**Kick-off: bench-top six-axis arm with gripper**

We sell automation equipment by catalogue to small machine shops, test labs and training centres. They ask for a six-axis industrial arm that loads machines and moves parts between stations, arriving complete with a small two-finger gripper. Plan for 1,500 a year.

**Work**
- Payload 5 kg at the tool flange, and 0.9 m of reach from the shoulder axis to the wrist centre.
- The gripper handles parts up to 2 kg and 25 mm wide.
- The base turns at least 150° each way. With the gripper on, the wrist bends at least 100° each way.
- At least 200°/s at base, shoulder and elbow, and 350°/s at the three wrist axes.
- Return to a taught point within 0.05 mm.

**Fit**
- Tool flange to ISO 9409-1-31.5-4-M5.
- It bolts to benches with M8 screws, on a foot within 320 mm square. Connections may overhang at the rear.
- At most 65 kg complete, so that a shop crane can set it down.
- Our existing cabinet holds the servo drives: 200 V three-phase for each motor and a switched 24 V output for each brake. Its motor cable ends in a size 10B heavy-duty plug.
- Customers' tools need air at 5 bar and four signal lines at the forearm.

**Surroundings and safety**
- Indoors, with dust and fine chips but no water jets. No cable may hang outside, where it could snag.
- ISO 10218-1 applies. If control is lost at full speed with 5 kg, the base, shoulder and elbow must end on mechanical stops without breaking the structure.
- The arm holds its pose when power fails, and someone trapped can be freed by releasing one joint.
- A distributor must be able to exchange the wrist drive or gripper without rewiring the arm.

Processes and suppliers are open.

---

**1. What the load asks of each joint**

The worst pose is the arm stretched level. I split the reach into 448 mm from shoulder to elbow and 451 mm along the forearm, whose axis lies 42 mm above the elbow: 448 + √(451² + 42²) = 901 mm. The flange is 82 mm further out. Near-equal links also let the arm fold back toward its base.

| Axis | Needed | Drive, rated / peak |
|---|---|---|
| 1 | no gravity load; about 12 kg m² stretched (estimate), so 137 / 12 = 11 rad/s² | 137 / 300 N m |
| 2 | payload 5 × 9.81 × 0.983 = 48 N m; links 31 × 9.81 × 0.4 = 122 N m (mass and centre estimated) | 178 / 450 N m |
| 3 | payload 5 × 9.81 × 0.535 = 26 N m; links about 26 N m (estimate) | 87 / 180 N m |
| 4, 5 | wrist bent, 5 × 9.81 × 0.082 = 4 N m | 16 / 43 and 15 / 30 N m |
| 6 | 5 kg held 50 mm off centre, 2.5 N m | 5.4 / 16 N m |

Axis 2 is the tight one: about 170 of 178 N m. The next smaller reducer carries 87 N m and is out.

**2. Strain-wave reducers, with the motor in line where nothing must pass**

- Planetary gearheads have backlash. At 0.9 m, 0.05 mm is only 11 arcseconds, so every axis gets a strain-wave unit on its own crossed roller bearing.
- Ratios of 50 to 120 put the motors at 4,800 to 5,400 rpm at full speed. Axis 2, for example, runs at 240 × 120 / 6 = 4,800 rpm.
- Axes 2, 3 and 6 have the motor in line. Lip seals on their inputs keep grease from the brakes.
- An in-line motor on axis 1 would block the only straight way up for the wiring. I use a hollow reducer there, with a 1:1 belt to a motor 75 mm to the side. A guard tube leaves a 30 mm bore.
- Axes 4 and 5 also have belts, because wiring fills the middle of axis 4, and the wrist is too narrow for an in-line motor on axis 5.

**3. Forks: drive on one side, wiring on the other**

A one-sided shoulder is simpler, but its wiring would have to pass through the reducer, which the in-line motor fills. So the turret and lower arm are forks. One cheek carries the reducer's output. The other carries a steel sleeve in a thin ball bearing, with a clear bore of 105 mm at the shoulder and 93 mm at the elbow.

- The sleeve's journal is 0.02 mm under size and floats, so the reducer alone locates the joint.
- A link must pass the 1.5 mm pilot on its way in. The cable-side cheek therefore stands back 1 mm more, which leaves 0.75 mm on both sides during entry.
- Pilots centre each link, and diamond dowels only clock it. A round dowel would fight the pilot.
- Torque goes by screw friction. On axis 2, 8 × 22 kN × 0.15 × 32 mm = 845 N m, against 450.

**4. Stopping a runaway arm**

Stops must absorb the stretched arm and its motor's rotor. The energies are estimates; peak force is about 2 × energy / stroke.

- **Axis 1, 226 J:** a 16 mm pin meets a steel post floating in a curved polyurethane buffer. 2 × 226 / 0.025 = 18 kN. The floating post allows a range of ±170°, which a fixed block as wide as the buffer would cut.
- **Axis 2, 181 J:** the arm itself lands on a 26 × 64 mm pad, so there is no pin to break. The arm brings ½ × 12 × 4.19² = 105 J. Rotor and wave generator count as 0.00042 × 120² = 6 kg m² at the joint and bring 53 J. The arm's weight pushes on through the stroke and adds 170 × 0.012 / 0.087 = 23 J. A 20 mm pad would take only about 108 J, so the pads are 32 mm thick and give 12 mm: 2 × 181 / 0.012 = 30 kN, or 20 MPa. The front one costs 5° of swing, which ends at 125°. But the rotor's third of the blow comes through reducer 2: at the front 29 kN × 0.109 m / 3, or about 1,000 N m, where the screws hold 845 and the reducer's peak rating is 450.
- **Axis 3, 49 J:** a hardened pin meets a padded steel block, 14 kN. The block straddles a cast key, so the reducer's screws don't take the blow.
- **Axis 4** turns ±270°, more than a fixed pin allows. Its shaft drags a loose ring, whose lug then meets a buffer.

**5. Getting wires past six joints**

Outside hoses would be easier to replace, but they snag. Everything runs inside, with motor power and signals in separate harnesses.

- Axis 1: a loop of about 370 to 395 mm winds and unwinds round the axis.
- Axes 2 and 3: the harnesses bend over the motors' ends under the side covers.
- Axis 4: a bought flat-cable cassette, good for 300° each way, also passes the air.
- Axis 5: round leads loop through a 25 mm sleeve.
- Axis 6: a slip ring feeds the gripper.

The air hose bends to an estimated 14.5 mm radius at the elbow, which is tight for a hose that flexes at every move, so it must be a soft grade.

A board in the elbow reads all six encoders, and a lithium cell keeps their turn counts. Each motor has a spring brake. The forearm's button only asks for release; the cabinet opens the one brake chosen. With the mains off it can't, so each arm needs a battery box that plugs onto its power socket in the cabinet's place. It isn't in the model yet. A switch is to pick one brake, which stays open while a button is held. Two 12 V batteries of 1.2 Ah would feed its 0.4 A for 3 hours at most, and a charger would keep them full. Either way the arm must be held up first, as a freed shoulder sinks with up to 170 N m.

**6. Hollow links at 1,500 a year**

- **Eight structural castings, A356 in T6.** The links are closed boxes with rooms wider than their mouths. Pressure dies can't form those, and milling from solid wastes most of the block. Gravity dies with sand cores can. They ask for 2° of draft, walls of mostly 8 mm (6 in the forearm fork) and 1.5 mm of stock on machined faces.
- **Split lower arm.** Two halves leave the waist open at the joint, which holds its sand core firmly and lets a cutter in. Six M8 screws clamp the waist into a box; each grips 18 kN × 0.15 = 2.7 kN, against an estimated 1.9 kN of shear.
- **Covers.** Shoulder, elbow and top covers are pressure die cast in A380 with 3 mm walls. Forearm covers and gripper shroud are moulded in PC-ABS, which saves mass far out.
- **Shafts, sleeves and tool flange:** turned C45. **Steel stop parts that we make:** hardened 42CrMo4; the stop pins of axes 1 and 4 are bought dowels.
- **Small cable brackets:** stamped. Other sheet parts are laser cut; flat gaskets and felt rings are die cut.
- **Buffers:** milled polyurethane.

**7. Foot and gripper**

A 280 mm square, 15 mm aluminium plate goes onto the bench first, with up to twelve M8 screws. The arm then bolts to it with four M12. The rear box would cover two of the M8 heads if the order were reversed.

The bought gripper opens to 28 mm. At 70 N on each jaw and friction of 0.6 on rubber, it holds 2 × 0.6 × 70 = 84 N. A 2 kg part at 2 g needs 39 N.

**Bought:** motors, reducers, belts, pulleys, bearings, seals, cassette, slip ring, gripper unit, battery box (still to be added), connectors, dowels and screws.

**Order of assembly**
1. Drive 1, its belt and stop into the base; turret on top.
2. Fit reducer 2 to the lower arm, join its halves, lower them into the turret, then add motor 2 and the sleeve.
3. Elbow housing with reducer 3, in the same way; then board and cell.
4. Reducer 4, roll shaft, extension and cassette. Hang the endless roll belt over the cassette's stem before the stem is clipped.
5. Draw in the main harnesses; add motor 4.
6. Forearm fork, tilt body, drives 5 and 6, tool flange.
7. Panel, gripper, covers and plate; calibrate on the zero notches. The plate comes off again to go onto the customer's bench.

**Service**
- Belts 4 and 5 are reached under covers. Belt 1 needs the arm off its plate.
- Forearm, wrist drive and gripper unplug.
- Buffers are changed after a crash.

**Check against the brief**
- Reach 0.9 m: met, 901 mm.
- Payload 5 kg: to be tested. By estimate axis 2 has only about 5% of its rated torque in hand, with the load's centre at the flange face; a load that stands further out uses that up. Before release the links must be weighed and the load's greatest distance worked out.
- Gripper, 25 mm: met, 28 mm. 2 kg: to be tested.
- Base 150°: met, 170°. Wrist 100° with gripper: met, 115°. The shroud would touch the fork soon after, so this limit must be set in the controller before the first move.
- Speeds: planned for at least 240°/s and 400°/s, not shown yet. The motors' watts and torques belong to 3,000 rpm, and full speed takes up to 5,400. The makers must confirm that motors and reducers may run so fast under load.
- Repeatability 0.05 mm: to be tested.
- Tool flange: met, four M5 on a 31.5 mm circle, a 20 mm recess and a 5 mm pin.
- Foot within 320 mm: met, 280 mm. The rear box overhangs it by 20 mm, and its sockets by 44 mm.
- 65 kg: met, 57.7 kg by the weight budget. The model has no lifting points for the crane yet; they must be settled.
- Cabinet: the plug's size, motor supplies and brake outputs fit. The arm's socket has 42 contacts and an earth; the buyer must still confirm that the plug's insert and wiring match.
- Air and four signals: both reach the forearm. The air fittings and the cassette's swivel are rated for 10 bar. The hose's grade must be chosen for its bend at the elbow, and its life tested.
- Dust and chips: felt rings and gaskets, to be tested. They don't keep out water.
- No outside cable: met.
- Holding pose: provided, to be tested. Releasing one joint: provided with the mains on, to be tested; missed with the mains off until the battery box is added.
- Stops: not ready at base, shoulder and elbow until their open point below is closed; then all to be tested in a crash. ISO 10218-1: to be assessed together with the controller. The elbow's stop pin would load the cheek's own 14 mm to an estimated 272 MPa, against a bearing yield of about 280. That is too close for an estimated blow, so a boss under the elbow cover makes the seat 22 mm deep. With the blow 22 mm from the seat's middle, that gives 14,000 / (32 × 22) + 6 × 14,000 × 22 / (32 × 22²) = 139 MPa.
- Exchange without rewiring: met. The gripper has a plug, and drive 6 has two at the cassette and one earth screw in the tilt body.
- 1,500 a year: the processes suit it.

**Open points**

Two needs are still missed, and they hold up the release. The battery box has to be designed and added to the parts list. And the stops must not overload the reducers, through which the rotors' shares of the blows come.
- Shoulder: about 1,000 N m, more than the screws of reducer 2 hold.
- Base: the arm brings ½ × 12 × 5.03² = 152 of the 226 J, so a third is the rotor's here too. That is 18 kN × 0.091 m / 3 = 546 N m, against a peak rating of 300.
- Elbow: a quarter of the blow, 14 kN × 0.0525 m / 4 = 184 N m, would already pass the peak rating of 180.

The makers have to give the rotors' inertias, and what each reducer takes in a single blow. Where the reducer or its screws take too little, the buffers must give further, at the cost of more swing; the model that follows doesn't have such buffers.

design.py (build123d, millimetres) builds the pieces and their assembly, and ends with product, the parts list, where each made piece names the folder of its shop programs. Its other words: bodies: what moves as one, the first standing still; joins: how the copies of a body hold; joints: a tree, each at 0 in the pose drawn; stops: copies that meet at the end of a range; couples: gears, screws, belts and cables; followers: pushed along until they touch; order: each copy with the way it comes from, and how far; show: about six seconds of the product at work; stands: false if it is held, hung or bolted down; mounted: what a wall, door or bench holds; pushed: stays until it is moved on; yearly: how many are made in a year; spec: the ratings, loads, sizes and flows of such a product; drives: what moves each axis; tools: tool points with their payload; harnesses: wires and cables with their ends, holds and runs, cut to length. Part 1 of 5:

FILE: design.py
"""Six-axis industrial arm, 5 kg, 0.9 m, on its mounting plate and with a two-finger gripper."""
import math
from collections import defaultdict, namedtuple
from contextlib import contextmanager
from functools import cache

from build123d import *


# ---------------------------------------------------------------- Axes
# Each link is drawn about its own axis, with the arm reaching toward -x. The drives sit at +y, the harness at -y.
SHOULDER_Z = 399  # axis 2 above the foot
LOWER_ARM = 448  # axis 2 to axis 3
ROLL_Z = 42  # axis 4 above axis 3
FOREARM = 451  # axis 3 to the wrist centre
WRIST = 82  # wrist centre to the flange face
POSE = (-30, -16, 15, 0, 30, 0)
# The ranges are the bare arm's. The controller keeps the arm off the plate, and holds axis 5 to 115 degrees each way while this gripper is on.
# Without the gripper, axis 5 stops a degree past its range, where the steel ring of reducer 6 meets the throat of the fork.
RANGES = ((-170, 170), (-100, 125), (-200, 70), (-270, 270), (-130, 130), (-400, 400))
OVERRUNS = (1.25, 0.7, 1)  # from the ends of the ranges to the buffers of axes 1 to 3
SPEEDS = (288, 240, 300, 400, 405, 600)

# ---------------------------------------------------------------- Sizes that hold throughout
STOCK = 1.5  # left on a casting where it is machined
DRAFT, BOSS_DRAFT = 2, 2.5  # of the gravity dies, and round the screws of the covers
PRINT = 22  # how far a sand core reaches into the die
GAP = 2  # between two links; a felt ring in it keeps out dust, but not water
NEAR_RELIEF = 1  # more on the cable side of a fork, so that the link passes its pilot between faces as cast
PILOT = 1.5  # depth of a centring recess
FORK_SHIFT = (PILOT + GAP + NEAR_RELIEF) / 2  # a link enters its fork so far off its seat, with equal room at both cheeks
LEAD_IN = 0.4  # chamfer at the mouth of a seat
REAM_STOCK = 0.2
COVER_WALL, CAST_COVER_WALL, SCALLOP_WALL = 2.5, 3, 1.8
COVER_SEAT = 2.5  # of a cover under a screw head
ZERO_MARK = 3  # a pair of notches across each seam lines up at the axis's zero
GASKET_T, GASKET_SET = 1, 0.8  # free, as the gaskets are drawn, and squeezed
FOAM_T, FOAM_SET = 1.5, 1  # closed-cell foam under the plastic covers: about 25 N on each screw
LIMITER_D, LIMITER_TIGHT = 4.5, 0.1  # brass sleeves in the plastic seats take the screws' preload
PITCH = {3: 0.5, 4: 0.7, 5: 0.8, 6: 1, 8: 1.25, 10: 1.5, 12: 1.75}
CLEAR = {3: 3.4, 4: 4.5, 5: 5.5, 6: 6.6, 8: 9, 12: 13.5}
SINK = {3: 6, 4: 8, 5: 9.5, 6: 11, 8: 15}  # counterbores
HEAD = {3: (5.5, 2.5), 4: (7, 3), 5: (8.5, 4), 6: (10, 5), 8: (13, 6), 12: (18, 10)}  # ISO 4762: head and key

# A round machined feature: the side that the tool comes from, the level at which it starts, its places, diameter and depth.
# kind: drill, tap, ream, sink (flat bottom), spot (the same, reached through a drilled hole), mill (circled out from the diameter "cored"), bore (then bored to fit), seat (with a lead-in too) or mark (a cone).
# fine: the pitch of a thread that isn't coarse.
Cut = namedtuple("Cut", "side level spots d depth kind cored fine", defaults=("drill", 0, 0))
CENTRE = [(0, 0)]


def polar(radius, angle, centre=(0, 0)):
    return centre[0] + radius * math.cos(math.radians(angle)), centre[1] + radius * math.sin(math.radians(angle))


def bolt_circle(pcd, count, start=0, centre=(0, 0)):
    return [polar(pcd / 2, start + 360 * k / count, centre) for k in range(count)]


def oblong(u0, u1, v0, v1, r):
    """A rectangle with round corners. Outlines are lists of arcs (u, v, radius), anticlockwise, joined by tangents; a hollow arc has a negative radius."""
    return [(u0 + r, v0 + r, r), (u1 - r, v0 + r, r), (u1 - r, v1 - r, r), (u0 + r, v1 - r, r)]


def bar_end(r, half, corner):
    """The angle from the middle of a curved bar to the centres of its corners."""
    return half - math.degrees(corner / r)


def curved_bar(r, width, half, corner):
    """An outline along a circle, which reaches the angle half to both sides of +v."""
    left, right = ([(*polar(r + s * side * (width / 2 - corner) + 0.01, 90 + side * bar_end(r, half, corner)), corner) for s in (1, -1)] for side in (1, -1))
    return [(0, 0, r + width / 2), *left, (0, 0, width / 2 - r), *right]


def swung(arcs, angle):
    """An outline turned about the origin."""
    return [(*polar(v, angle + 90, polar(u, angle)), r) for u, v, r in arcs]


def zero_mark(side, level, u, v):
    return Cut(side, level, [(u, v)], ZERO_MARK, ZERO_MARK / 2, "mark")


def slope(length, angle=DRAFT):
    return length * math.tan(math.radians(angle))


# ---------------------------------------------------------------- Outer shapes
PLATE, PLATE_T, PLATE_R, PLATE_BEVEL = 280, 15, 3, 2
FOOT, FOOT_T, FOOT_R = 210, 18, 15
DRUM_LOW_R, DRUM_R, BASE_H = 103, 119, 221
BOX_X, BOX_HALF, BOX_LOW, BOX_TOP, BOX_BEVEL = 154, 76, 17, 219, 11
CAP, CAP_T, CAP_AT = 60, 7, (120, 168)

TURRET_LOW = BASE_H + GAP - SHOULDER_Z
ROOF_Z, ROOF_R = -113, 215  # the arched top of the turret's drum
TURRET_PLAN = [(0, 0, DRUM_R), (-107, 0, 24)]  # the drum runs out into a nose at the front
HUB_R, HUB_HALF = 82, 62  # of the lower arm
CHEEK_IN, CHEEK_OUT = HUB_HALF + GAP, 82
CHEEK = [(0, 0, 84), (-65, -160, 10), (65, -160, 10)]
CHEEK_FLARE = (-88, -135)  # heights between which the cheek runs out into the drum
SHOULDER_COVER = [(0, 0, 81), (-42, -110, 26), (42, -110, 26)]
SHOULDER_COVER_TOP = [(0, 0, 62), (-38, -109, 26), (38, -109, 26)]
SHOULDER_CROWN = ((-140, 118, 118), (90, 105, 240))  # height, y of the crown, its radius
SHOULDER_SCREWS = [(0, 74), *((s * x, z) for x, z in ((63, 38), (69, -35), (60, -107)) for s in (-1, 1))]

ARM_SPLIT = -20  # lower arm and cable housing meet here
ARM_TOP = [(0, LOWER_ARM, 76), (4, 377, 73), (-81, 268, -60)]
ARM = [(25, 10, 45), (270, 195, -200), (-74, 268, 150), *ARM_TOP]  # side view
WAIST_HALF, ARM_HALF = 54, 93
ARM_FLANK = [(-60, -60, 5), (WAIST_HALF - 5, -60, 5), (WAIST_HALF + 16, 196, -16), (49, 221, 16), (ARM_HALF - 150, 350, 150),
             (ARM_HALF - 5, 560, 5), (-60, 560, 5)]  # front view of the far half
ARM_BEVEL = ((3, -14), (6, -8), (18, 2))  # inset from the side view, and height over the flank
ELBOW_HUB_R, ELBOW_HALF = 71, 56
FORK_IN, FORK_OUT, CROTCH_Z = ELBOW_HALF + GAP, 72, 288
CROTCH_SCOOPS = ((-10, 253, -71), (62, 275, 29))  # x, z and lean of two scoops, in which the elbow housing runs out the stroke of its stops
SCOOP, SCOOP_L = [(-60, 9, 10), (28, 10.5, 10), (44, 31, 10), (-60, 31, 10)], 80  # their section and length
ELBOW_COVER_LOW = 260
ELBOW_SCREWS = [polar(65, a, (0, LOWER_ARM)) for a in (20, 90, 160)] + [(-59, 388), (65, 388), (-26, 319), (65, 319), (2, 267), (56, 267)]

HOUSING = [(-320, -2, 10), (30, -10, 44), (47, 66, 30), (-5, 38, 80), (-170, -182, 300), (-320, 86, 10)]  # side view
HOUSING_FLAT = [(-320, 12, 8), (30, 24, 20), (44, 54, 18), (-5, 30, 60), (-170, -186, 280), (-320, 69, 8)]  # its flat side
HOUSING_KNEE, HOUSING_HALF = 36, 55
JOINT_X, NOSE_X = -205, -289  # ends of the extension
TOP_SEAM = [(-187, 121, 11), (-96, 157, 60), (-14, 57, -40), (58, 82, 15), (110, 78, 11), (110, 150, 11), (-187, 150, 11)]  # all that the top cover takes
TOP_SCREWS = [(x, s * y, z) for x, y, z in ((-100, 42, 97), (-4, 42, 96), (58, 40, 67)) for s in (-1, 1)]  # with the seam's height there

FORK_END = FOREARM + NOSE_X - GAP
WRIST_R, FORK_HALF, FOREARM_HALF = 49, 38, 61
FORK = [(0, 0, WRIST_R), (FORK_END + 20, -49, 10), (FORK_END + 20, 49, 10)]
FOREARM_COVER = [(0, 0, 45), (40, -346, -300), (FORK_END - 6, -48, 6), (FORK_END - 6, 48, 6), (40, 346, -300)]
FOREARM_FACE = [(0, 0, 31), (28, -68, -40), (FORK_END - 8, -32, 6), (FORK_END - 8, 32, 6), (28, 68, -40)]
FOREARM_SCREWS = [(x, s * z) for x, z in ((-28, 27), (26, 35), (70, 41), (149, 47)) for s in (-1, 1)]
BUTTON_X, BUTTON_PAD_Z, BUTTON_PAD = 125, 61, 34
TILT_R, TILT_HALF, TILT_NOSE, TILT_NOSE_D = 41, 31, -57, 61
SLOT_HALF = TILT_HALF + 1
WRIST_SLOT = [(-70, -75, 5), (78, -75, 5), (49, -55, 30), (72, 0, -22), (49, 55, 30), (78, 75, 5), (-70, 75, 5)]  # the tilt body swings in here
SHROUD_D, SHROUD_BACK, SHROUD_FRONT = 94, -74, -131


# ---------------------------------------------------------------- Bought drives
# AC servo motors, 200 V, with a spring brake and an absolute encoder: standard flanges on short bodies, as built to a robot maker's order.
# stack, brake and length count from the flange face.
MOTOR_PARTS, REDUCER_PARTS = ("case", "stator", "rotor", "bearings", "brake", "encoder"), ("ring", "output", "rollers", "wave generator")  # as in grams
Servo = namedtuple("Servo", "watts torque amps side corners pcd screw pilot flange stack brake length cap_d flat shaft_d shaft key bore plug grams")
SERVO_750 = Servo(750, 2.4, 4.4, 80, 104, 90, 6, 70, 8, 50, 73, 92, 50, 16, 14, 30, 5, 0, "Mini-Fit 2x3", (520, 740, 430, 60, 548, 2))
SERVO_400 = Servo(400, 1.3, 2.6, 60, 80, 70, 5, 50, 7, 46, 66, 84, 44, 14, 11, 26, 4, 0, "Micro-Fit 2x3", (300, 350, 230, 32, 236, 1.5))
SERVO_100 = Servo(100, 0.32, 0.9, 40, 53, 46, 3, 30, 5, 40, 60, 76, 34, 12, 8, 19, 2, 0, "Micro-Fit 2x3", (135, 110, 95, 13, 86, 1))
SERVO_50 = Servo(50, 0.16, 0.6, 40, 53, 46, 3, 30, 5, 30, 48, 64, 34, 12, 8, 13, 2, 4.6, None, (120, 70, 56, 13, 78, 1))  # with leads in place of sockets
MOTOR_PILOT = 2.5
SHAFT_END_SCREWS = {SERVO_750: (5, 14), SERVO_400: (4, 12)}  # they draw the floor of the wave generator's hub onto the shaft's end
ENCODER_PLUG = "JST GH 6"
PLUGS = {"Mini-Fit 2x3": (13.8, 9.6, 9), "JST SH 4": (5, 2.8, 2.5), "JST PHD 2x13": (27.8, 5, 4.5), **{f"Micro-Fit 2x{n}": (3 * n + 0.9, 6.9, 6) for n in (3, 4, 5, 7)},
         **{f"JST GH {n}": (1.25 * (n + 1), 4.2, 3) for n in (6, 10, 15)}}  # wide, thick, deep

# Strain wave reducers on crossed roller bearings. The flange lies on z = 0, the output looks up, the input down.
# pin: size and angle of the dowel that clocks the link on the output's bolt circle. Their pilots are h7, in seats of H7.
DOWEL, SMALL_DOWEL, TOOL_DOWEL, DOWEL_OVER = (6, 16), (3, 8), (5, 10), 0.01  # all pins are m6
DOWEL_THREAD = Cut("+Z", DOWEL[1], CENTRE, 3, 5, "tap")  # the dowels of axes 2 and 3 are pulled before a link leaves its fork
# A reducer's dowel has a diamond head, which bears only round the axis and leaves the centring to the pilot
DIAMOND_UNDER, DIAMOND_LAND, DIAMOND_FLANK = 0.03, 0.25, 30  # under size; width of the lands, in diameters; angle of the flanks
DOWEL_ROOM = 0.5  # under its tip, and between its round shank and the reducer
DOWEL_SLOT_W, DOWEL_SLOT_TRAVEL, DOWEL_DEPTH = DOWEL[0] + 0.02, 0.5, DOWEL[1] / 2 + 1  # F8; of two dowels, one stands in a slot
Reducer = namedtuple("Reducer", "kind ratio torque od flange holes screw body back_d back top out_z out_d race threads out_screw out_depth teeth_d hub_d bore pin grams lid", defaults=(2.5,))
RING_6_HOLES = [polar(26.5, 90 * k + a) for k in range(4) for a in (-16, 16)]
FLANGE_HOLES = [polar(15, a) for a in (75, 105, 255, 285)]
REDUCER_1 = Reducer("hollow unit 32", 100, 137, 147, 11, bolt_circle(132, 12, 15), 5, 115, 115, 32.5, 22, 25, 97, 20, bolt_circle(72, 12, 15), 5, 7.5, 81, 44, 36, (DOWEL, 0), (2620, 980, 31, 640), 10)
REDUCER_2 = Reducer("high-torque unit 32", 120, 178, 138, 12, bolt_circle(125, 12), 6, 112, 100, 12, 42, 45, 92, 24, bolt_circle(64, 8), 8, 16, 81, 26, 0, (DOWEL, 22.5), (2020, 1200, 55, 460))
REDUCER_3 = Reducer("high-torque unit 25", 100, 87, 107, 10, bolt_circle(96, 16, 15), 5, 85, 76, 10, 33, 36, 70, 19, bolt_circle(48, 8), 6, 12, 63, 22, 0, (DOWEL, 22.5), (940, 560, 29, 220))
REDUCER_4 = Reducer("hollow unit 17", 80, 22, 84, 7, bolt_circle(74, 12), 3, 64, 64, 28.5, 17, 20, 54, 16, bolt_circle(40, 12), 3, 4.5, 43, 24, 19, (SMALL_DOWEL, 15), (660, 240, 16, 140), 6)
REDUCER_5 = Reducer("flat unit 17", 80, 15, 66, 4, bolt_circle(59, 8, 22.5), 3, 52, 50, 7, 10, 12.5, 40, 7, bolt_circle(22, 6), 4, 5.5, 43, 8, 0, (SMALL_DOWEL, 30), (170, 72, 1.4, 66), 4.5)
REDUCER_6 = Reducer("flat gearhead 17", 50, 11, 62, 16, RING_6_HOLES, 3, 62, 58, 4.5, 16, 18, 40, 7, FLANGE_HOLES, 3, 5.5, 43, 14, 0, (SMALL_DOWEL, 180), (270, 74, 2, 56), 6)
REDUCERS = (REDUCER_1, REDUCER_2, REDUCER_3, REDUCER_4, REDUCER_5, REDUCER_6)
HOLLOW_INPUT = {REDUCER_1.kind: (39.5, 54, 45, 4), REDUCER_4.kind: (35.5, 32, 25.5, 3)}  # end below the flange, its diameter, bolt circle and thread
# An input that a belt pulls on runs in two ball bearings, one in the lid and one in the output: bore, outside and width of each, and their grams.
INPUT_BEARINGS = {REDUCER_1.kind: ((55, 72, 9), (45, 58, 7), 123), REDUCER_4.kind: ((35, 44, 5), (25, 32, 4), 22), REDUCER_5.kind: ((8, 16, 4), (8, 14, 4), 5)}
KEYED_INPUT = {REDUCER_2.kind: SERVO_750, REDUCER_3.kind: SERVO_400, REDUCER_6.kind: SERVO_50}
# The hub of a keyed input runs in a lip seal in the lid, which keeps the grease from the motor: bore, outside and width
INPUT_SEALS = {gear.kind: (gear.hub_d, *size) for gear, size in ((REDUCER_2, (34, 4)), (REDUCER_3, (28, 4)), (REDUCER_6, (20, 3)))}
NOSE_SEAL = (8, 12, 3)  # in the output of reducer 6: it shuts off the motor's hollow shaft
SEAL_WALL, SEAL_SHOULDER = 2.5, 0.5
INPUT_SCREWS, INPUT_THREAD = 6, 8
CUP_WALL, HUB_FLOOR, HUB_PLAY, KEY_HOLE = 0.8, 4, 0.03, 10  # the key reaches the screw in the hub's floor through the output
INPUT_5 = 14.5  # end of reducer 5's input shaft
RING_6_SINK, RING_6_THREAD = 3.2, 4
FLANGE_SPIGOT = 12

# Toothed belts, all 1:1, on stock HTD pulleys. Only the motor's has flanges, so that the belt slides onto the reducer's from its end.
Belt = namedtuple("Belt", "pitch width teeth pulley_teeth pulley_t rim_d rim_t")
BELT_1, BELT_4, BELT_5 = Belt(5, 15, 70, 40, 19, 70, 1.5), Belt(3, 6, 65, 36, 9, 39, 1), Belt(3, 6, 92, 24, 9, 27, 1)
PLAIN_5 = BELT_5._replace(pulley_t=7, rim_t=0)
BELT_LAND, BELT_TOOTH, BELT_BACK = 0.12, 0.39, 0.26  # in pitches, from the pitch line
PULLEY_COLLAR, SET_SCREW = 2, (3, 4)


def span(belt):
    return (belt.teeth - belt.pulley_teeth) * belt.pitch / 2


def motor_holes(servo, turn=0, centre=(0, 0)):
    return bolt_circle(servo.pcd, 4, 45 + turn, centre)


def pin_spots(reducer, hand=1, centre=(0, 0)):
    return [polar(math.hypot(*reducer.threads[0]), hand * reducer.pin[1], centre)]


def pin_hole(reducer, screws, centre=(0, 0)):
    """The dowel's hole in a link, among the screws that hold it to the reducer's output."""
    return screws._replace(spots=pin_spots(reducer, -1 if screws.side == "+Y" else 1, centre), d=reducer.pin[0][0], kind="ream")


def dowel_slot(pin, other):
    """The slot for one dowel of a pair. It points at the other, so their distance may stray."""
    toward = math.degrees(math.atan2(other[1] - pin[1], other[0] - pin[0]))
    return [(*polar(s * DOWEL_SLOT_TRAVEL, toward, pin), DOWEL_SLOT_W / 2) for s in (-1, 1)]


# Bearings and the lip seal: bore, outside, width. The bearings are drawn without their seals
SHOULDER_BEARING, ELBOW_BEARING, ROLL_BEARING, ROLL_SEAL, WRIST_BEARING = (110, 126, 8), (100, 116, 8), (70, 90, 10), (70, 90, 10), (30, 42, 7)
SHOULDER_THROAT, ELBOW_THROAT, WRIST_THROAT = 122, 113, 38  # the shoulders behind their seats
JOURNAL_UNDER = 0.02  # g6: the reducer locates the joint, and the journal floats in its bearing

# What carries the wiring over axes 4 and 6
# The cassette's flat cables lie coiled between its hub and its case, which turns with the roll shaft. The hub's stem stands still in reducer 4.
CASSETTE_L, CASSETTE_WALL, CASSETTE_FRONT, CASSETTE_NOSE, CASSETTE_HUB, CASSETTE_TIGHT = 57.5, 2, 6, (37, 4.5), 20, 0.1
CASSETTE_RIM = (50, 2)  # shut in between the shaft and the fork
STEM_D, STEM_L, STEM_FLAT, STEM_FLAT_L, STEM_TAIL = 17, 123, 7.4, 31, 12
SLIP_RING, SLIP_RING_THREAD, SLIP_RING_ROTOR, SLIP_RING_STUB = (8, 8), (4, 0.75), 5, 4.5  # a capsule, screwed into the back of motor 6; its stub carries the guard tube's end

# ---------------------------------------------------------------- Small made pieces
Sleeve = namedtuple("Sleeve", "flange_d holes screw pilot_d play pilot journal length bore")  # the harness passes a joint through these
SHOULDER_SLEEVE = Sleeve(132, bolt_circle(123, 6), 4, 114, 0.12, 8, SHOULDER_BEARING[0] - JOURNAL_UNDER, 19, 105)
ELBOW_SLEEVE = Sleeve(119, bolt_circle(112, 6), 3, 104, 0.1, 8, ELBOW_BEARING[0] - JOURNAL_UNDER, 19, 93)
WRIST_SLEEVE = Sleeve(56, bolt_circle(47, 4, 45), 3, 36, 0.04, 6, WRIST_BEARING[0] - JOURNAL_UNDER, 15, 25)
SLEEVE_FLANGE, PLAY, PLASTIC_TIGHT = 3, 0.04, 0.15
SHEET, BRACKET_W, BRACKET_LEG, BRACKET_TOE, BRACKET_BAR = 2, 10, 11, 5, (22, 6)  # cable brackets: the leg stands at -x of the screw
BRACKET_HUB, BRACKET_LONG, BRACKET_SHORT, BRACKET_SEAT = 86, 49, 17, 25
HUB_SHEET, HUB_LEG, HUB_LEG_W, HUB_TIE, TIE_NOTCH = 3, 14.5, 8, 79, (4, 1.5)  # the hub's bracket lies against motor 2, edge on to the sleeve
CARRIER_DROP, CARRIER_LEG, CARRIER_BAR = 140, 18, (22, 8)  # the cable carrier hangs from the turret's floor through the guard tube
ROLL_PIN, RUBBER_TIGHT = (8, 24), 0.3
Tube, TUBE_COLLAR = namedtuple("Tube", "head d bore head_l length collar"), 1.5  # guard tube
SLOT_TRAVEL = 4  # of a motor plate, to tighten its belt
WRIST_PLATE, WRIST_PLATE_T, WRIST_PLATE_SLOT = oblong(-20, 20, -33, 33, 5), 3, 27
WIPER_T = 2.2  # soft felt, free; the gap squeezes it by a tenth
WIPERS = {"base": (234, 226), "shoulder": (158, 151), "elbow": (134, 126), "roll": (106, 91)}
WIPER_PLATE, WIPER_PLATE_T = (108, 67), 1  # the fork is narrower than the roll wiper, which runs on this disc

# ---------------------------------------------------------------- End stops
# They take the stretched arm with 5 kg, and the motor's rotor, at full speed. Their cast polyurethane gives up to half of its length.
# Axis 1, 226 J: a pin in the turret meets the lug of a post, which floats in a curved buffer between two abutments of the base; 18 kN after 25 mm.
STOP_1_R, BASE_PIN, BASE_PIN_OUT = 91, (16, 40), 8.5
BUFFER_HALF, BUFFER_H, BUFFER_CORNER, ABUTMENT_HALF = 47, 14, 6, 8.5
BUFFER = curved_bar(STOP_1_R, 33, BUFFER_HALF, BUFFER_CORNER)  # 60 Shore D
BUFFER_BED = swung(curved_bar(STOP_1_R, 37, BUFFER_HALF, BUFFER_CORNER), -90)
ABUTMENTS = [swung(curved_bar(STOP_1_R + 3, 36, ABUTMENT_HALF, 3), s * (BUFFER_HALF + ABUTMENT_HALF - 1) - 90) for s in (-1, 1)]
POST, POST_LUG, POST_H = curved_bar(STOP_1_R, 24, 12, BUFFER_CORNER), curved_bar(STOP_1_R, 22, 6, 1), 22.8  # the turret keeps it from tipping
POST_HOLLOWS = Cut("+Z", POST_H, [polar(STOP_1_R, 90 + s * 10) for s in (-1, 1)], BASE_PIN[0] + 4, POST_H - BUFFER_H, "mill")
POST_WINDOW = [(u, v, r - RUBBER_TIGHT / 2) for u, v, r in POST]
# Axis 2, 181 J with the arm's weight: the lower arm itself meets a pad on the turret's roof; 30 kN after 12 mm.
SHOULDER_PAD, SHOULDER_PAD_T, SHOULDER_PAD_SEAT = oblong(-13, 13, -32, 32, 3), 32, 5  # 95 Shore A
STRIKES, STRIKE_DRAFT, STRIKE_WALL = ((68.5, 10, 87), (-18.9, 10, 109)), 2.8, 13  # on the arm's back and front
SHOULDER_PADS = [Rot(0, -end - s * OVERRUNS[1], 0) * Pos(strike) * Rot(0, 0, -s * STRIKE_DRAFT) * Rot(0, 90 * s, 0) * Pos(0, 0, -SHOULDER_PAD_T)
                 for end, s, strike in zip(RANGES[1], (-1, 1), STRIKES)]
SHOULDER_PAD_SCREWS = Cut("+Z", 0, [(0, -22), (0, 22)], 4, 8, "tap")
SHOULDER_PAD_CUTS = [Cut("+Z", SHOULDER_PAD_T, SHOULDER_PAD_SCREWS.spots, SINK[5], SHOULDER_PAD_T - SHOULDER_PAD_SEAT, "sink"),
                     Cut("+Z", SHOULDER_PAD_SEAT, SHOULDER_PAD_SCREWS.spots, CLEAR[4], SHOULDER_PAD_SEAT)]
# Axis 3, 49 J: a pin in the lower arm runs in a track round the reducer and meets a padded block; 14 kN after 7 mm.
# The block straddles a key that is left standing in the track, so its two screws only hold it down.
STOP_3_R, STOP_3_AT, TRACK_D, TRACK_CORNER, KEY_W, KEY_TIP = 52.5, 161.25, 125, 3.5, 16, 55
Pin, PIN_COLLAR, PIN_TIGHT, PIN_WALL = namedtuple("Pin", "shank seat nose reach"), (3, 2), 0.06, 6  # the collar's gain in diameter, and its height
PIN_BOSS_D, PIN_BOSS_TOP = 56, FORK_OUT + 8  # a boss on the cheek, under the elbow cover, deepens the pin's seat
ELBOW_PIN, PIN_PULLER = Pin(32, PIN_BOSS_TOP - FORK_IN, 16, 18), Cut("-Z", -PIN_COLLAR[1], CENTRE, 8, 8, "tap")
KEY_FLANK = [(KEY_W / 2 + TRACK_CORNER, math.sqrt(r ** 2 - (KEY_W / 2 + TRACK_CORNER) ** 2) + 0.01, TRACK_CORNER) for r in (TRACK_D / 2 - TRACK_CORNER, KEY_TIP)]
TRACK = swung([(0, 0, TRACK_D / 2), *KEY_FLANK, (0, 0, TRACK_CORNER - KEY_TIP), *((-u, v, r) for u, v, r in KEY_FLANK[::-1])], STOP_3_AT - 90)
BLOCK_HALF, BLOCK_H, BLOCK_SEAT, BLOCK_CORNER, KEYWAY_FLOOR = 20, 22.5, 15, 0.8, 53.5
BLOCK, BLOCK_HOLES = curved_bar(STOP_3_R, 19, BLOCK_HALF, BLOCK_CORNER)[1:], REDUCER_3.holes[6:8]
BLOCK_SCREWS = Cut("+Z", BLOCK_SEAT, [(u, v) for u, v, _ in swung([(*p, 0) for p in BLOCK_HOLES], 90 - STOP_3_AT)], CLEAR[5], BLOCK_SEAT)
BLOCK_NOTCHES = [[(u, v, SINK[5] / 2), (0.8 * u, 0.8 * v, SINK[5] / 2)] for u, v in BLOCK_SCREWS.spots]  # for the screws' heads
KEYWAY = oblong(-KEY_W / 2 - 2 * PLAY, KEY_W / 2 + 2 * PLAY, -7, BLOCK_H + 7, 6)
PAD_TURN, PAD_SIDE = bar_end(STOP_3_R, BLOCK_HALF, BLOCK_CORNER), 17  # a pad carries on the block's curve; 60 Shore D
STOP_PAD = curved_bar(STOP_3_R, PAD_SIDE, 19.5, BLOCK_CORNER)[:4] + [(-2 * BLOCK_CORNER, STOP_3_R + s * (PAD_SIDE / 2 - BLOCK_CORNER), BLOCK_CORNER) for s in (-1, 1)]
PAD_HOLLOW = Cut("+Z", PAD_SIDE, [polar(STOP_3_R, 270 - (RANGES[2][1] - RANGES[2][0]) / 2 - OVERRUNS[2] - PAD_TURN)], ELBOW_PIN.nose, PAD_SIDE + 0.5, "mill")

# ---------------------------------------------------------------- Base
ANCHORS = bolt_circle(180 * math.sqrt(2), 4, 45)
FOOT_SEATS = Cut("+Z", FOOT_T + 3, bolt_circle(310, 4, 45), 84, 3, "mill")  # under the washers
FOOT_PINS = [(-66, 90), (-66, -90)]
FOOT_SLOT = dowel_slot(*FOOT_PINS)
BENCH_HOLES = [(x, y) for x in (-122, -50, 50, 122) for y in (-122, -50, 50, 122) if 122 in (abs(x), abs(y))]
BASE_WALL, DECK_T, WELL_R = 8, 14, 108
BASE_RIBS, BASE_HOOPS, RIB_T = range(60, 301, 20), (70, 115), 7
DECK_Z = BASE_H + GAP + PILOT - REDUCER_1.out_z
BOTTOM_OPENING, BOTTOM_COVER_D, BOTTOM_RECESS, LID_T = 172, 195, 7.5, 2
BOTTOM_SCREWS = Cut("-Z", BOTTOM_RECESS, bolt_circle(184, 8), 4, 9, "tap")
PULLEY_1_Z = DECK_Z - HOLLOW_INPUT[REDUCER_1.kind][0]  # upper face of both pulleys
MOTOR_1_AT, MOTOR_1_Z, BASE_PLATE_T = (span(BELT_1), 0), 129, 6
BASE_PLATE = [(16, -66, 9), (102, -50, 8), (110, -34, 8), (110, 34, 8), (102, 50, 8), (16, 66, 9), (-50, 0, -81)]
BASE_PLATE_SCREWS = Cut("-Z", MOTOR_1_Z + BASE_PLATE_T, [(x, s * y) for x, y in ((19, 64), (46, 50)) for s in (-1, 1)], 5, 11, "tap")
BASE_BRACKET = Cut("-Z", MOTOR_1_Z, [(100, -52)], 4, BASE_PLATE_T, "tap")
PANEL, PANEL_T, PANEL_OPENING = oblong(-66, 66, 30, 196, 7), 5, oblong(-52, 52, 44, 182, 10)
PANEL_SCREWS = Cut("+X", BOX_X, [(y, z) for y in (-59, 59) for z in (37, 113, 189)], 4, 11, "tap")
POWER_AT, POWER_CUTOUT, POWER_HOLES = (-24, 100), (35, 65), [(u, v) for u in (-16, 16) for v in (-41.5, 41.5)]  # heavy-duty size 10B
LINK_AT, LINK_D, TOOL_AT, TOOL_D, AIR_AT, AIR_D, EARTH_AT = (26, 135), 20, (26, 97), 16, (26, 62), 10, (-24, 168)
CAP_SEAT = Cut("-Y", -BOX_HALF, [CAP_AT], 40, 4.5, "mill")  # blind: the wall stays shut before the belt
BASE_EARTH, EARTH_BOSS = Cut("+X", BOX_X - 10, [(20, 171)], 4, 7, "tap"), 12  # on a lug behind the panel
PLATE_CUTS = [Cut("+Z", PLATE_T, ANCHORS, 12, PLATE_T, "tap"), Cut("+Z", PLATE_T, FOOT_PINS, DOWEL[0], DOWEL[1] / 2, "ream"),
              Cut("+Z", PLATE_T, BENCH_HOLES, SINK[8], 6, "sink"), Cut("+Z", PLATE_T - 6, BENCH_HOLES, CLEAR[8], PLATE_T - 6)]
REDUCER_1_SCREWS = Cut("+Z", DECK_Z, REDUCER_1.holes, REDUCER_1.screw, DECK_T + 1, "tap")
CLAMPING_HOLES = Cut("+Z", DECK_Z + STOCK, [polar(80, a) for a in range(70, 291, 44)], CLEAR[5], DECK_T + STOCK)
ANCHOR_HOLES = Cut("+Z", FOOT_T, ANCHORS, CLEAR[12], FOOT_T)
BASE_CUTS = [
    Cut("-Z", 0, CENTRE, BOTTOM_COVER_D + 2, BOTTOM_RECESS, "mill", BOTTOM_OPENING), BOTTOM_SCREWS,
    ANCHOR_HOLES._replace(side="-Z", level=0), Cut("-Z", 0, FOOT_PINS[1:], DOWEL[0], FOOT_T + 4, "ream"),
    Cut("-Z", 0, FOOT_PINS[:1], DOWEL[0] - REAM_STOCK, FOOT_T + 4),
    Cut("-Z", BASE_PLATE_SCREWS.level - STOCK, BASE_PLATE_SCREWS.spots, 19, STOCK, "mill"), BASE_PLATE_SCREWS,
    CLAMPING_HOLES, Cut("+Z", DECK_Z + STOCK, CENTRE, REDUCER_1.od + 2, STOCK, "mill", REDUCER_1.back_d - 2 * STOCK),
    Cut("+Z", DECK_Z, CENTRE, REDUCER_1.back_d, DECK_T + 1, "seat", REDUCER_1.back_d - 2 * STOCK), REDUCER_1_SCREWS,
    zero_mark("+Z", BASE_H, 0, -DRUM_R), PANEL_SCREWS, CAP_SEAT,
    Cut("+X", BASE_EARTH.level + STOCK, BASE_EARTH.spots, 19, STOCK, "mill"), BASE_EARTH]

# ---------------------------------------------------------------- Turret
TURRET_FLOOR, TURRET_WALL = TURRET_LOW + PILOT + 9, 8
TURRET_RIBS = (-25, 0, 25, 155, 180, 205)
# Two ribs under the roof lead the melt from the far cheek's root to the seats of the stop pads; the rear one goes on to the near cheek
FEED_RIB_W, FEED_RIB_LOW, FEED_RIB_START = 26, -150, CHEEK_IN + 12
FEED_RIB_ENDS = (-FEED_RIB_START, 22)
END_CAP, END_CAP_Z, END_CAP_SEAT = (90, 8), -127, 3  # closes the drum over the reducer's screws
SHOULDER_SEAT = [(0, 0, 92), *((x, z, r + 2) for x, z, r in SHOULDER_COVER[1:])]  # milled for the cover
CHEEK_RIM, NEAR_FLOOR, FAR_FLOOR = 13, 72, 76
CABLE_WAY = [(-45, -146), (-66, -146), (-80, -128), (-90, -128), (-90, -110), (-75, -110), (-56, -131), (-45, -131)]  # from the drum into the near cheek
CABLE_WAY_HALF = 17
OUTPUT_1_SCREWS = Cut("+Z", TURRET_FLOOR, REDUCER_1.threads, CLEAR[REDUCER_1.out_screw], 9)
OUTPUT_2_SCREWS = Cut("+Y", FAR_FLOOR, REDUCER_2.threads, CLEAR[REDUCER_2.out_screw], FAR_FLOOR - CHEEK_IN)
STOP_1_PIN = Cut("-Z", TURRET_LOW, [(-STOP_1_R, 0)], BASE_PIN[0], BASE_PIN[1] - BASE_PIN_OUT, "ream")
OUTPUT_1_PIN, OUTPUT_2_PIN = pin_hole(REDUCER_1, OUTPUT_1_SCREWS), pin_hole(REDUCER_2, OUTPUT_2_SCREWS)
KEY_HOLE_2 = OUTPUT_2_SCREWS._replace(spots=CENTRE, d=KEY_HOLE)
SHOULDER_SLEEVE_SCREWS = Cut("-Y", -NEAR_FLOOR, SHOULDER_SLEEVE.holes, SHOULDER_SLEEVE.screw, NEAR_FLOOR - CHEEK_IN, "tap")
BASE_TUBE = Tube(REDUCER_1.bore, 34, 30, 9, 95, 39)
FLOOR_BRACKET = Cut("+Z", TURRET_FLOOR, [(0, 25)], 4, 9, "tap")  # its foot laps the tube's collar
CARRIER_SCREW = FLOOR_BRACKET._replace(spots=[(0, -25)])
CHEEK_BRACKET = Cut("-Y", -NEAR_FLOOR, [(16, -84)], 4, NEAR_FLOOR - CHEEK_IN, "tap")
TURRET_EARTH = CHEEK_BRACKET._replace(spots=[(-32, -96)])
SHOULDER_COVER_SCREWS = [Cut(side, s * CHEEK_OUT, SHOULDER_SCREWS, 4, 9, "tap") for side, s in (("-Y", -1), ("+Y", 1))]
MARK_Y, MARK_Z, MARK, MARK_T, MARK_PITCH = -114, -155, (48, 16), 2, 31  # the calibration plate on the rim
MARK_POCKET = oblong(-26, 38, MARK_Z - 11, MARK_Z + 11, 10)
MARK_SCREWS = Cut("-Y", MARK_Y, [(s * MARK_PITCH / 2, MARK_Z) for s in (-1, 1)], 4, 9, "tap")
MARK_PLUG = Cut("-Y", MARK_Y, [(0, MARK_Z)], 6, 10, "tap")
DIMPLES, DIMPLE_D, DIMPLE_Z = [(-86, s * 39) for s in (-1, 1)], 28, -137
TURRET_CUTS = [
    Cut("-Z", TURRET_LOW, CENTRE, REDUCER_1.out_d, PILOT, "seat", REDUCER_1.bore - 2 * STOCK),
    Cut("-Z", TURRET_LOW + PILOT, CENTRE, REDUCER_1.bore, 11, "seat", REDUCER_1.bore - 2 * STOCK), STOP_1_PIN,
    *(cut._replace(side="-Z", level=TURRET_LOW + PILOT, depth=11) for cut in (OUTPUT_1_SCREWS, OUTPUT_1_PIN, FLOOR_BRACKET, CARRIER_SCREW)),
    zero_mark("-Z", TURRET_LOW, 0, -DRUM_R), zero_mark("+Z", CHEEK[0][2], 0, -CHEEK_IN - 3),
    Cut("+Z", ROOF_Z + 1, CENTRE, END_CAP[0], ROOF_Z + 1 - END_CAP_Z, "mill", END_CAP[0] - 2 * END_CAP_SEAT),
    Cut("+Z", TURRET_FLOOR + STOCK, CENTRE, 83, STOCK, "mill", REDUCER_1.bore), Cut("+Z", DIMPLE_Z + 12, DIMPLES, DIMPLE_D, 12, "mill"),
    Cut("+Z", TURRET_FLOOR, CENTRE, BASE_TUBE.collar + 0.5, TUBE_COLLAR, "mill", REDUCER_1.bore),
    Cut("+Y", FAR_FLOOR + STOCK, CENTRE, 82, STOCK, "mill"), OUTPUT_2_SCREWS, OUTPUT_2_PIN, KEY_HOLE_2,
    Cut("-Y", -NEAR_FLOOR - STOCK, CENTRE, SHOULDER_SLEEVE.flange_d + 2, STOCK, "mill", SHOULDER_SLEEVE.pilot_d - 2 * STOCK),
    Cut("-Y", -NEAR_FLOOR, CENTRE, SHOULDER_SLEEVE.pilot_d, NEAR_FLOOR - CHEEK_IN + 1, "seat", SHOULDER_SLEEVE.pilot_d - 2 * STOCK),
    Cut("-Y", CHEEK_IN, CENTRE, REDUCER_2.out_d, PILOT, "bore"), SHOULDER_SLEEVE_SCREWS,
    Cut("-Y", -NEAR_FLOOR - STOCK, CHEEK_BRACKET.spots, BRACKET_SEAT, STOCK, "mill"), CHEEK_BRACKET,
    Cut("-Y", -NEAR_FLOOR - STOCK, TURRET_EARTH.spots, 40, STOCK, "mill"), TURRET_EARTH,
    *SHOULDER_COVER_SCREWS, MARK_SCREWS, MARK_PLUG, Cut("-Y", MARK_Y, [(28, MARK_Z - 7)], 3, 4)]

# ---------------------------------------------------------------- Lower arm and cable housing
ARM_WALL, HUB_ROOM_R, PILLAR_D, ARM_ROOM_TOP, ARM_RIBS = 8, 72, 16, 279, (120, 165, 225)
WAIST_SCREW, WAIST_PILLAR_D, WAIST_SEAT = 8, 20, 36  # class 10.9, at 25 N m: they clamp the two halves of the waist into a closed box
REDUCER_2_Y, MOTOR_2_Y, MOTOR_2_TURN = CHEEK_IN + PILOT - REDUCER_2.out_z, 1, 75
REDUCER_2_SCREWS = Cut("+Y", REDUCER_2_Y, REDUCER_2.holes, REDUCER_2.screw, 22, "tap")
MOTOR_2_SCREWS = Cut("-Y", MOTOR_2_Y, motor_holes(SERVO_750, MOTOR_2_TURN), SERVO_750.screw, 9, "tap")
HUB_BRACKET = Cut("-Y", MOTOR_2_Y, [polar(4.5, MOTOR_2_TURN - 90, polar(45.3, MOTOR_2_TURN))], 4, 9, "tap")
NEAR_ARM_SCREWS = Cut("-Y", -44, [polar(71.5, a) for a in (135, 195, 285, 345)], CLEAR[5], 24)
FAR_ARM_SCREWS = Cut("+Y", WAIST_SEAT, [(54, 94), (54, 180), (-3, 246), (58, 246), (-4, 94), (-4, 205)], CLEAR[WAIST_SCREW], WAIST_SEAT - ARM_SPLIT)
ARM_PINS = [(-7, 150), polar(72, 255)]
ARM_SLOT = dowel_slot(*ARM_PINS)
ELBOW_RIM = [(55, 271, 10), (22, 310, 50), (0, LOWER_ARM, 72.5), (4, 377, 68), (-81, 268, -69), (0, 271, 10)]
ELBOW_POCKET = [(48, 286, 10), (0, LOWER_ARM, 60.5), (4, 377, 56), (-81, 268, -80), (12, 286, 10)]
ARM_WINDOW, ARM_WINDOW_X = [(45, 266), (80, 266), (80, 296), (67, 296), (45, 277)], (12, 46)  # from the waist into the pocket
NEAR_ELBOW_FLOOR, FAR_ELBOW_FLOOR = 66, 69
OUTPUT_3_SCREWS = Cut("+Y", FAR_ELBOW_FLOOR, [(x, LOWER_ARM + z) for x, z in REDUCER_3.threads], CLEAR[REDUCER_3.out_screw], FAR_ELBOW_FLOOR - FORK_IN)
STOP_3_PIN = Cut("+Y", PIN_BOSS_TOP, [polar(STOP_3_R, STOP_3_AT + sum(RANGES[2]) / 2 - 180, (0, LOWER_ARM))], ELBOW_PIN.shank, ELBOW_PIN.seat + 0.5, "seat")
BOARD, BOARD_T, BOARD_AT, BOARD_STAND = (64, 46), 1.6, (25, 357), 5
BOARD_EDGE = oblong(-BOARD[0] / 2, BOARD[0] / 2, -BOARD[1] / 2, BOARD[1] / 2, 1)
BOARD_PLUGS = {"J1": (1, -19.7, 0), "J2": (11, -14, 0), "J3": (-27, -14, 0), "J4": (-28.7, 4, -90)}  # link, encoders 1 to 3 and 4 to 6, cell
BOARD_HOLES = [(x, y) for x in (-28, 28) for y in (-8, 19)]
CELL_D, CELL_L, CELL_AT, CLIP_REACH, CLIP_T, CLIP_TIGHT = 14.5, 25, (-41, 374), 13, 1.2, 0.8


def clip_radius(d):
    return (d - CLIP_TIGHT) / 2 + CLIP_T


def in_near_cheek(spots, d):
    return Cut("-Y", -NEAR_ELBOW_FLOOR, spots, d, NEAR_ELBOW_FLOOR - FORK_IN, "tap")


ELBOW_SLEEVE_SCREWS = in_near_cheek([(x, LOWER_ARM + z) for x, z in ELBOW_SLEEVE.holes], ELBOW_SLEEVE.screw)
BOARD_SCREWS = in_near_cheek([(BOARD_AT[0] + x, BOARD_AT[1] + z) for x, z in BOARD_HOLES], 3)
ELBOW_BRACKET = in_near_cheek([(-29, 346)], 4)
ARM_EARTH = in_near_cheek([(49, 310)], 4)
CELL_SCREW = in_near_cheek([(CELL_AT[0] + CLIP_REACH, CELL_AT[1])], 4)
ELBOW_COVER_SCREWS = [Cut(side, s * FORK_OUT, ELBOW_SCREWS, 4, 8, "tap") for side, s in (("-Y", -1), ("+Y", 1))]
ELBOW = [(0, LOWER_ARM)]
OUTPUT_3_PIN, KEY_HOLE_3 = pin_hole(REDUCER_3, OUTPUT_3_SCREWS, ELBOW[0]), OUTPUT_3_SCREWS._replace(spots=ELBOW, d=KEY_HOLE)

LOWER_ARM_CUTS = [
    Cut("-Y", MOTOR_2_Y - STOCK, CENTRE, SERVO_750.corners + 2, STOCK, "mill", SERVO_750.pilot - 2 * STOCK),
    Cut("+Y", REDUCER_2_Y - REDUCER_2.back, CENTRE, SERVO_750.pilot, 10, "bore", SERVO_750.pilot - 2 * STOCK), MOTOR_2_SCREWS, HUB_BRACKET,
    Cut("-Y", FORK_IN, ELBOW, REDUCER_3.out_d, PILOT, "seat"), Cut("-Y", ARM_SPLIT, NEAR_ARM_SCREWS.spots, 5, 13, "tap"),
    Cut("-Y", ARM_SPLIT, ARM_PINS, DOWEL[0], DOWEL[1] / 2, "ream"), FAR_ARM_SCREWS._replace(side="-Y", level=ARM_SPLIT),
    Cut("+Y", HUB_HALF + STOCK, CENTRE, 2 * HUB_R + 4, STOCK, "mill", REDUCER_2.od - 2),
    Cut("+Y", HUB_HALF, CENTRE, REDUCER_2.od + 2, HUB_HALF - REDUCER_2_Y, "mill", REDUCER_2.back_d - 2 * STOCK),
    Cut("+Y", REDUCER_2_Y, CENTRE, REDUCER_2.back_d, REDUCER_2.back + 0.5, "seat", SERVO_750.pilot), REDUCER_2_SCREWS,
    Cut("+Y", PIN_BOSS_TOP, ELBOW, 62, PIN_BOSS_TOP - FAR_ELBOW_FLOOR, "mill"), OUTPUT_3_SCREWS, OUTPUT_3_PIN, KEY_HOLE_3, STOP_3_PIN, ELBOW_COVER_SCREWS[1],
    zero_mark("-Y", FORK_IN, 0, LOWER_ARM + 73.3),
    Cut("+Y", FORK_OUT + 3, FAR_ARM_SCREWS.spots, SINK[WAIST_SCREW], FORK_OUT + 3 - FAR_ARM_SCREWS.level, "sink")]
CABLE_HOUSING_CUTS = [
    Cut("+Y", ARM_SPLIT, FAR_ARM_SCREWS.spots, WAIST_SCREW, 16, "tap"), Cut("+Y", ARM_SPLIT, ARM_PINS[1:], DOWEL[0], DOWEL_DEPTH, "ream"),
    NEAR_ARM_SCREWS._replace(side="+Y", level=ARM_SPLIT),
    Cut("-Y", -HUB_HALF - 3, NEAR_ARM_SCREWS.spots, SINK[5], HUB_HALF + 3 + NEAR_ARM_SCREWS.level, "sink"),
    Cut("-Y", -HUB_HALF - STOCK, CENTRE, 2 * HUB_R + 4, STOCK, "mill", SHOULDER_THROAT), Cut("-Y", -HUB_HALF, CENTRE, SHOULDER_BEARING[1], SHOULDER_BEARING[2], "seat", SHOULDER_THROAT),
    Cut("-Y", -NEAR_ELBOW_FLOOR, ELBOW, ELBOW_SLEEVE.pilot_d, NEAR_ELBOW_FLOOR - FORK_IN + 1, "seat", ELBOW_SLEEVE.pilot_d - 2 * STOCK),
    ELBOW_SLEEVE_SCREWS, BOARD_SCREWS, ELBOW_BRACKET, CELL_SCREW, ARM_EARTH, ELBOW_COVER_SCREWS[0], zero_mark("-Y", -WAIST_HALF, 0, 90)]

# ---------------------------------------------------------------- Elbow housing, extension and roll shaft
HOUSING_WALL, FRONT_WALL, LEDGE, CABLE_WALL_Y = 8, 12, 10, -44
TOP_OPENING = oblong(-178, 60, -35, 35, 10)
ROLL = [(0, ROLL_Z)]
REDUCER_3_Y, MOTOR_3_Y, MOTOR_3_TURN = FORK_IN + PILOT - REDUCER_3.out_z, 6, 147
REDUCER_3_SCREWS = Cut("+Y", REDUCER_3_Y, REDUCER_3.holes, REDUCER_3.screw, 11.5, "tap")
TRACK_FLOOR = REDUCER_3_Y + REDUCER_3.flange - 0.5
MOTOR_3_SCREWS = Cut("-Y", MOTOR_3_Y, motor_holes(SERVO_400, MOTOR_3_TURN), SERVO_400.screw, 9, "tap")
WEB_BRACKET = Cut("-Y", MOTOR_3_Y, [polar(41, MOTOR_3_TURN)], 4, 8, "tap")
ROLL_BRACKET = Cut("+Z", ROLL_Z + BRACKET_BAR[1] / 2 - BRACKET_LONG, [(-88, -9)], 4, 9, "tap")
HOUSING_EARTH = ROLL_BRACKET._replace(spots=[(-63, -14)])
STEM_CLIP_REACH, STEM_LEDGE = 17, (11, 15)  # the clip hangs from a ledge of the side wall, so wide and high
STEM_CLIP = Cut("+Z", ROLL_Z + clip_radius(STEM_D) - 2 * CLIP_T, [(-118, STEM_CLIP_REACH)], 4, 9, "tap")
HOUSING_POSTS = (ROLL_BRACKET, HOUSING_EARTH)
REDUCER_4_SCREWS = Cut("-X", JOINT_X, [(y, ROLL_Z + z) for y, z in REDUCER_4.holes], REDUCER_4.screw, FRONT_WALL, "tap")
PULLEY_4_X = JOINT_X + HOLLOW_INPUT[REDUCER_4.kind][0]  # front face of both pulleys
PULLEY_REACH, PULLEY_5_REACH = 17.5, 19.5  # from a wrist motor's flange to the far face of its pulley
MOTOR_4_X, MOTOR_4_Z = PULLEY_4_X + PULLEY_REACH, ROLL_Z + span(BELT_4)
EAR_X, EAR_T = MOTOR_4_X - WRIST_PLATE_T, 9
EAR_SLOT, EAR_LOW = oblong(EAR_X, EAR_X + 13, -39.5, 39.5, 6), MOTOR_4_Z - 10
EAR_SCREWS = Cut("+X", EAR_X, [(s * WRIST_PLATE_SLOT, MOTOR_4_Z) for s in (-1, 1)], 5, EAR_T, "tap")
EXTENSION_SCREWS = Cut("-X", JOINT_X - FRONT_WALL, [(y, ROLL_Z + z) for y in (-37, 37) for z in (-37, 37)], CLEAR[5], FRONT_WALL)
TOP_SEAT, TOP_SPOT = 4, 2  # over and under the seam
TOP_COVER_SCREWS = [Cut("+Z", z - TOP_SPOT, [(x, y)], 4, 11, "tap") for x, y, z in TOP_SCREWS]
ELBOW_HOUSING_CUTS = [
    Cut("+Y", ELBOW_HALF, CENTRE, REDUCER_3.od + 2, ELBOW_HALF - REDUCER_3_Y, "mill", REDUCER_3.back_d - 2 * STOCK),
    Cut("+Y", REDUCER_3_Y, CENTRE, REDUCER_3.back_d, REDUCER_3.back + 0.5, "seat", SERVO_400.pilot - 2 * STOCK), REDUCER_3_SCREWS,
    Cut("-Y", -ELBOW_HALF, CENTRE, ELBOW_BEARING[1], ELBOW_BEARING[2], "seat", ELBOW_THROAT),
    Cut("-Y", MOTOR_3_Y - STOCK, CENTRE, 98, STOCK, "mill", SERVO_400.pilot - 2 * STOCK),
    Cut("+Y", REDUCER_3_Y - REDUCER_3.back, CENTRE, SERVO_400.pilot, 10, "bore", SERVO_400.pilot - 2 * STOCK), MOTOR_3_SCREWS, WEB_BRACKET,
    *(Cut("+Z", post.level + STOCK, post.spots, 21, STOCK, "mill") for post in HOUSING_POSTS), *HOUSING_POSTS, zero_mark("+Y", HOUSING_HALF, 0, 78), STEM_CLIP,
    *(Cut("+Z", z + TOP_SEAT, [(x, y)], 6, TOP_SEAT + TOP_SPOT, "sink") for x, y, z in TOP_SCREWS), *TOP_COVER_SCREWS,
    Cut("-X", JOINT_X, ROLL, REDUCER_4.back_d, FRONT_WALL + 1, "seat", REDUCER_4.back_d - 2 * STOCK), REDUCER_4_SCREWS,
    Cut("-X", JOINT_X, EXTENSION_SCREWS.spots, 5, FRONT_WALL + 2, "tap"),
    Cut("-X", JOINT_X, EAR_SCREWS.spots, 6, FRONT_WALL), EAR_SCREWS._replace(side="-X", level=EAR_X - EAR_T)]
ROLL_MARK_Y = -24
NOSE_BORE = WIPER_PLATE_T + ROLL_BEARING[2] + ROLL_SEAL[2]
OUTPUT_4_X = JOINT_X - REDUCER_4.out_z
SHAFT_L, SHAFT_BORE, SHAFT_FLOOR, SHAFT_COLLAR = OUTPUT_4_X - NOSE_X + GAP + PILOT, 47, 6, (75, 14)
SHAFT_JOURNAL, SHAFT_SPIGOT, SHAFT_CONE = ROLL_BEARING[0] - JOURNAL_UNDER, (66, 2), 5  # the cone leads the seal's lip onto the journal
# Axis 4 turns more than once: a pin in its shaft drags a hardened ring, whose lug then meets a curved buffer, pinned into a bed of the extension
DRAG_D, DRAG_BAND, DRAG_LUG, DRAG_PLAY, DRAG_TRAVEL = 82, 6, 25, 0.25, 155
DRAG_GAP = curved_bar(38, 16, 159.7, 4.5)  # milled away beside the lug
DRAG_PIN = Cut("+Y", ROLL_BEARING[0] / 2, [(0, SHAFT_COLLAR[1] + DRAG_BAND + DRAG_PLAY + DOWEL[0] / 2)], DOWEL[0], 12, "ream")
ROLL_BUFFER_D, ROLL_BUFFER_T, ROLL_BUFFER_W, ROLL_BUFFER_HALF = 86, 7.5, 12, 40
ROLL_BUFFER_X = OUTPUT_4_X - SHAFT_COLLAR[1] - DRAG_LUG  # its front lies flush with the lug's
ROLL_BUFFER = curved_bar((ROLL_BUFFER_D - ROLL_BUFFER_T) / 2, ROLL_BUFFER_T, ROLL_BUFFER_HALF, BLOCK_CORNER)  # 60 Shore D
ROLL_BUFFER_HOLE = Cut("+Y", ROLL_BUFFER_D / 2, [(0, ROLL_BUFFER_W / 2)], ROLL_PIN[0] - RUBBER_TIGHT, ROLL_BUFFER_T + 0.5)
ROLL_BED_LIP = Cut("-X", ROLL_BUFFER_X + ROLL_BUFFER_W + DRAG_PLAY, ROLL, REDUCER_4.od, 4, "mill", REDUCER_4.od - 2 * STOCK)  # it keeps the buffer out of the drag pin's way
ROLL_BED = Cut("-X", NOSE_X + NOSE_BORE, ROLL, ROLL_BUFFER_D, ROLL_BED_LIP.level - NOSE_X - NOSE_BORE, "mill", ROLL_BUFFER_D - 2 * STOCK)
ROLL_BED_END, ROLL_BED_HALF = ROLL_BED_LIP.level + ROLL_BED_LIP.depth - STOCK, 29
STOP_4_PIN = Cut("-Z", ROLL_Z - 62.5, [(ROLL_BUFFER_X + ROLL_BUFFER_W / 2, 0)], ROLL_PIN[0], 20, "ream")
WIPER_SEAT = Cut("-X", NOSE_X, ROLL, WIPERS["roll"][0] + 0.5, WIPER_PLATE_T, "mill", ROLL_BED.cored)
NOSE_HOLES = Cut("-X", NOSE_X, EXTENSION_SCREWS.spots, KEY_HOLE, EXTENSION_SCREWS.level - NOSE_X, "sink")  # they pass the lip seal, and are plugged
EXTENSION_CUTS = [
    STOP_4_PIN._replace(d=STOP_4_PIN.d + 3, depth=2, kind="sink"), STOP_4_PIN, zero_mark("-X", NOSE_X, ROLL_MARK_Y, ROLL_Z + 58),
    Cut("+X", JOINT_X, ROLL, REDUCER_4.od, FRONT_WALL + 2, "seat", REDUCER_4.od - 2 * STOCK), EXTENSION_SCREWS._replace(side="+X", level=JOINT_X, depth=FRONT_WALL + STOCK),
    WIPER_SEAT, Cut("-X", NOSE_X + WIPER_SEAT.depth, ROLL, ROLL_BEARING[1], NOSE_BORE - WIPER_SEAT.depth, "seat", ROLL_BED.cored), ROLL_BED, ROLL_BED_LIP, NOSE_HOLES]
SHAFT_THREADS = Cut("+Z", SHAFT_L, [polar(29.3, a) for a in (56, 124, 236, 304)], 5, 13, "tap")
OUTPUT_4_SCREWS = Cut("+Z", SHAFT_FLOOR, REDUCER_4.threads, CLEAR[3], SHAFT_FLOOR)
OUTPUT_4_PIN = pin_hole(REDUCER_4, OUTPUT_4_SCREWS)
ROLL_SHAFT_CUTS = [SHAFT_THREADS, *(cut._replace(side="-Z", level=0) for cut in (OUTPUT_4_SCREWS, OUTPUT_4_PIN)), DRAG_PIN]
WRIST_TUBE = (4, 0.3, 85)

# ---------------------------------------------------------------- Fork, tilt body, flange and gripper
FORK_WALL, FORK_BACK, FORK_HOLE = 6, 150, 40
NEAR_WINDOW, FAR_WINDOW = oblong(80, 146, -37, 37, 10), oblong(79, 125, -21.5, 21.5, 5)
MOTOR_5_X = span(BELT_5)
REDUCER_5_Y = FORK_HALF + REDUCER_5.flange
FORK_SCREWS = Cut("-X", FORK_BACK, SHAFT_THREADS.spots, CLEAR[5], FORK_END - FORK_BACK)
KEY_HOLES, KEY_BOSS_X = Cut("-X", 55, FORK_SCREWS.spots, KEY_HOLE, FORK_BACK - 55, "sink"), 78  # the key reaches those screws through these
REDUCER_5_SCREWS = Cut("+Y", FORK_HALF, REDUCER_5.holes, REDUCER_5.screw, FORK_WALL, "tap")
PLATE_5_SCREWS = Cut("+Y", FORK_HALF, [(MOTOR_5_X, s * WRIST_PLATE_SLOT) for s in (-1, 1)], 5, FORK_WALL + 2, "tap")
WRIST_SLEEVE_SCREWS = Cut("-Y", -FORK_HALF, WRIST_SLEEVE.holes, WRIST_SLEEVE.screw, FORK_WALL, "tap")
FORK_BRACKET = Cut("-Y", SLOT_HALF - 1, [(134, 14)], 4, FORK_WALL + 1, "tap")
WRIST_BRACKET = Cut("-Y", -FORK_HALF, [(71, -14)], 4, FORK_WALL + 2, "tap")
FORK_EARTH = WRIST_BRACKET._replace(spots=[(68, 24)])
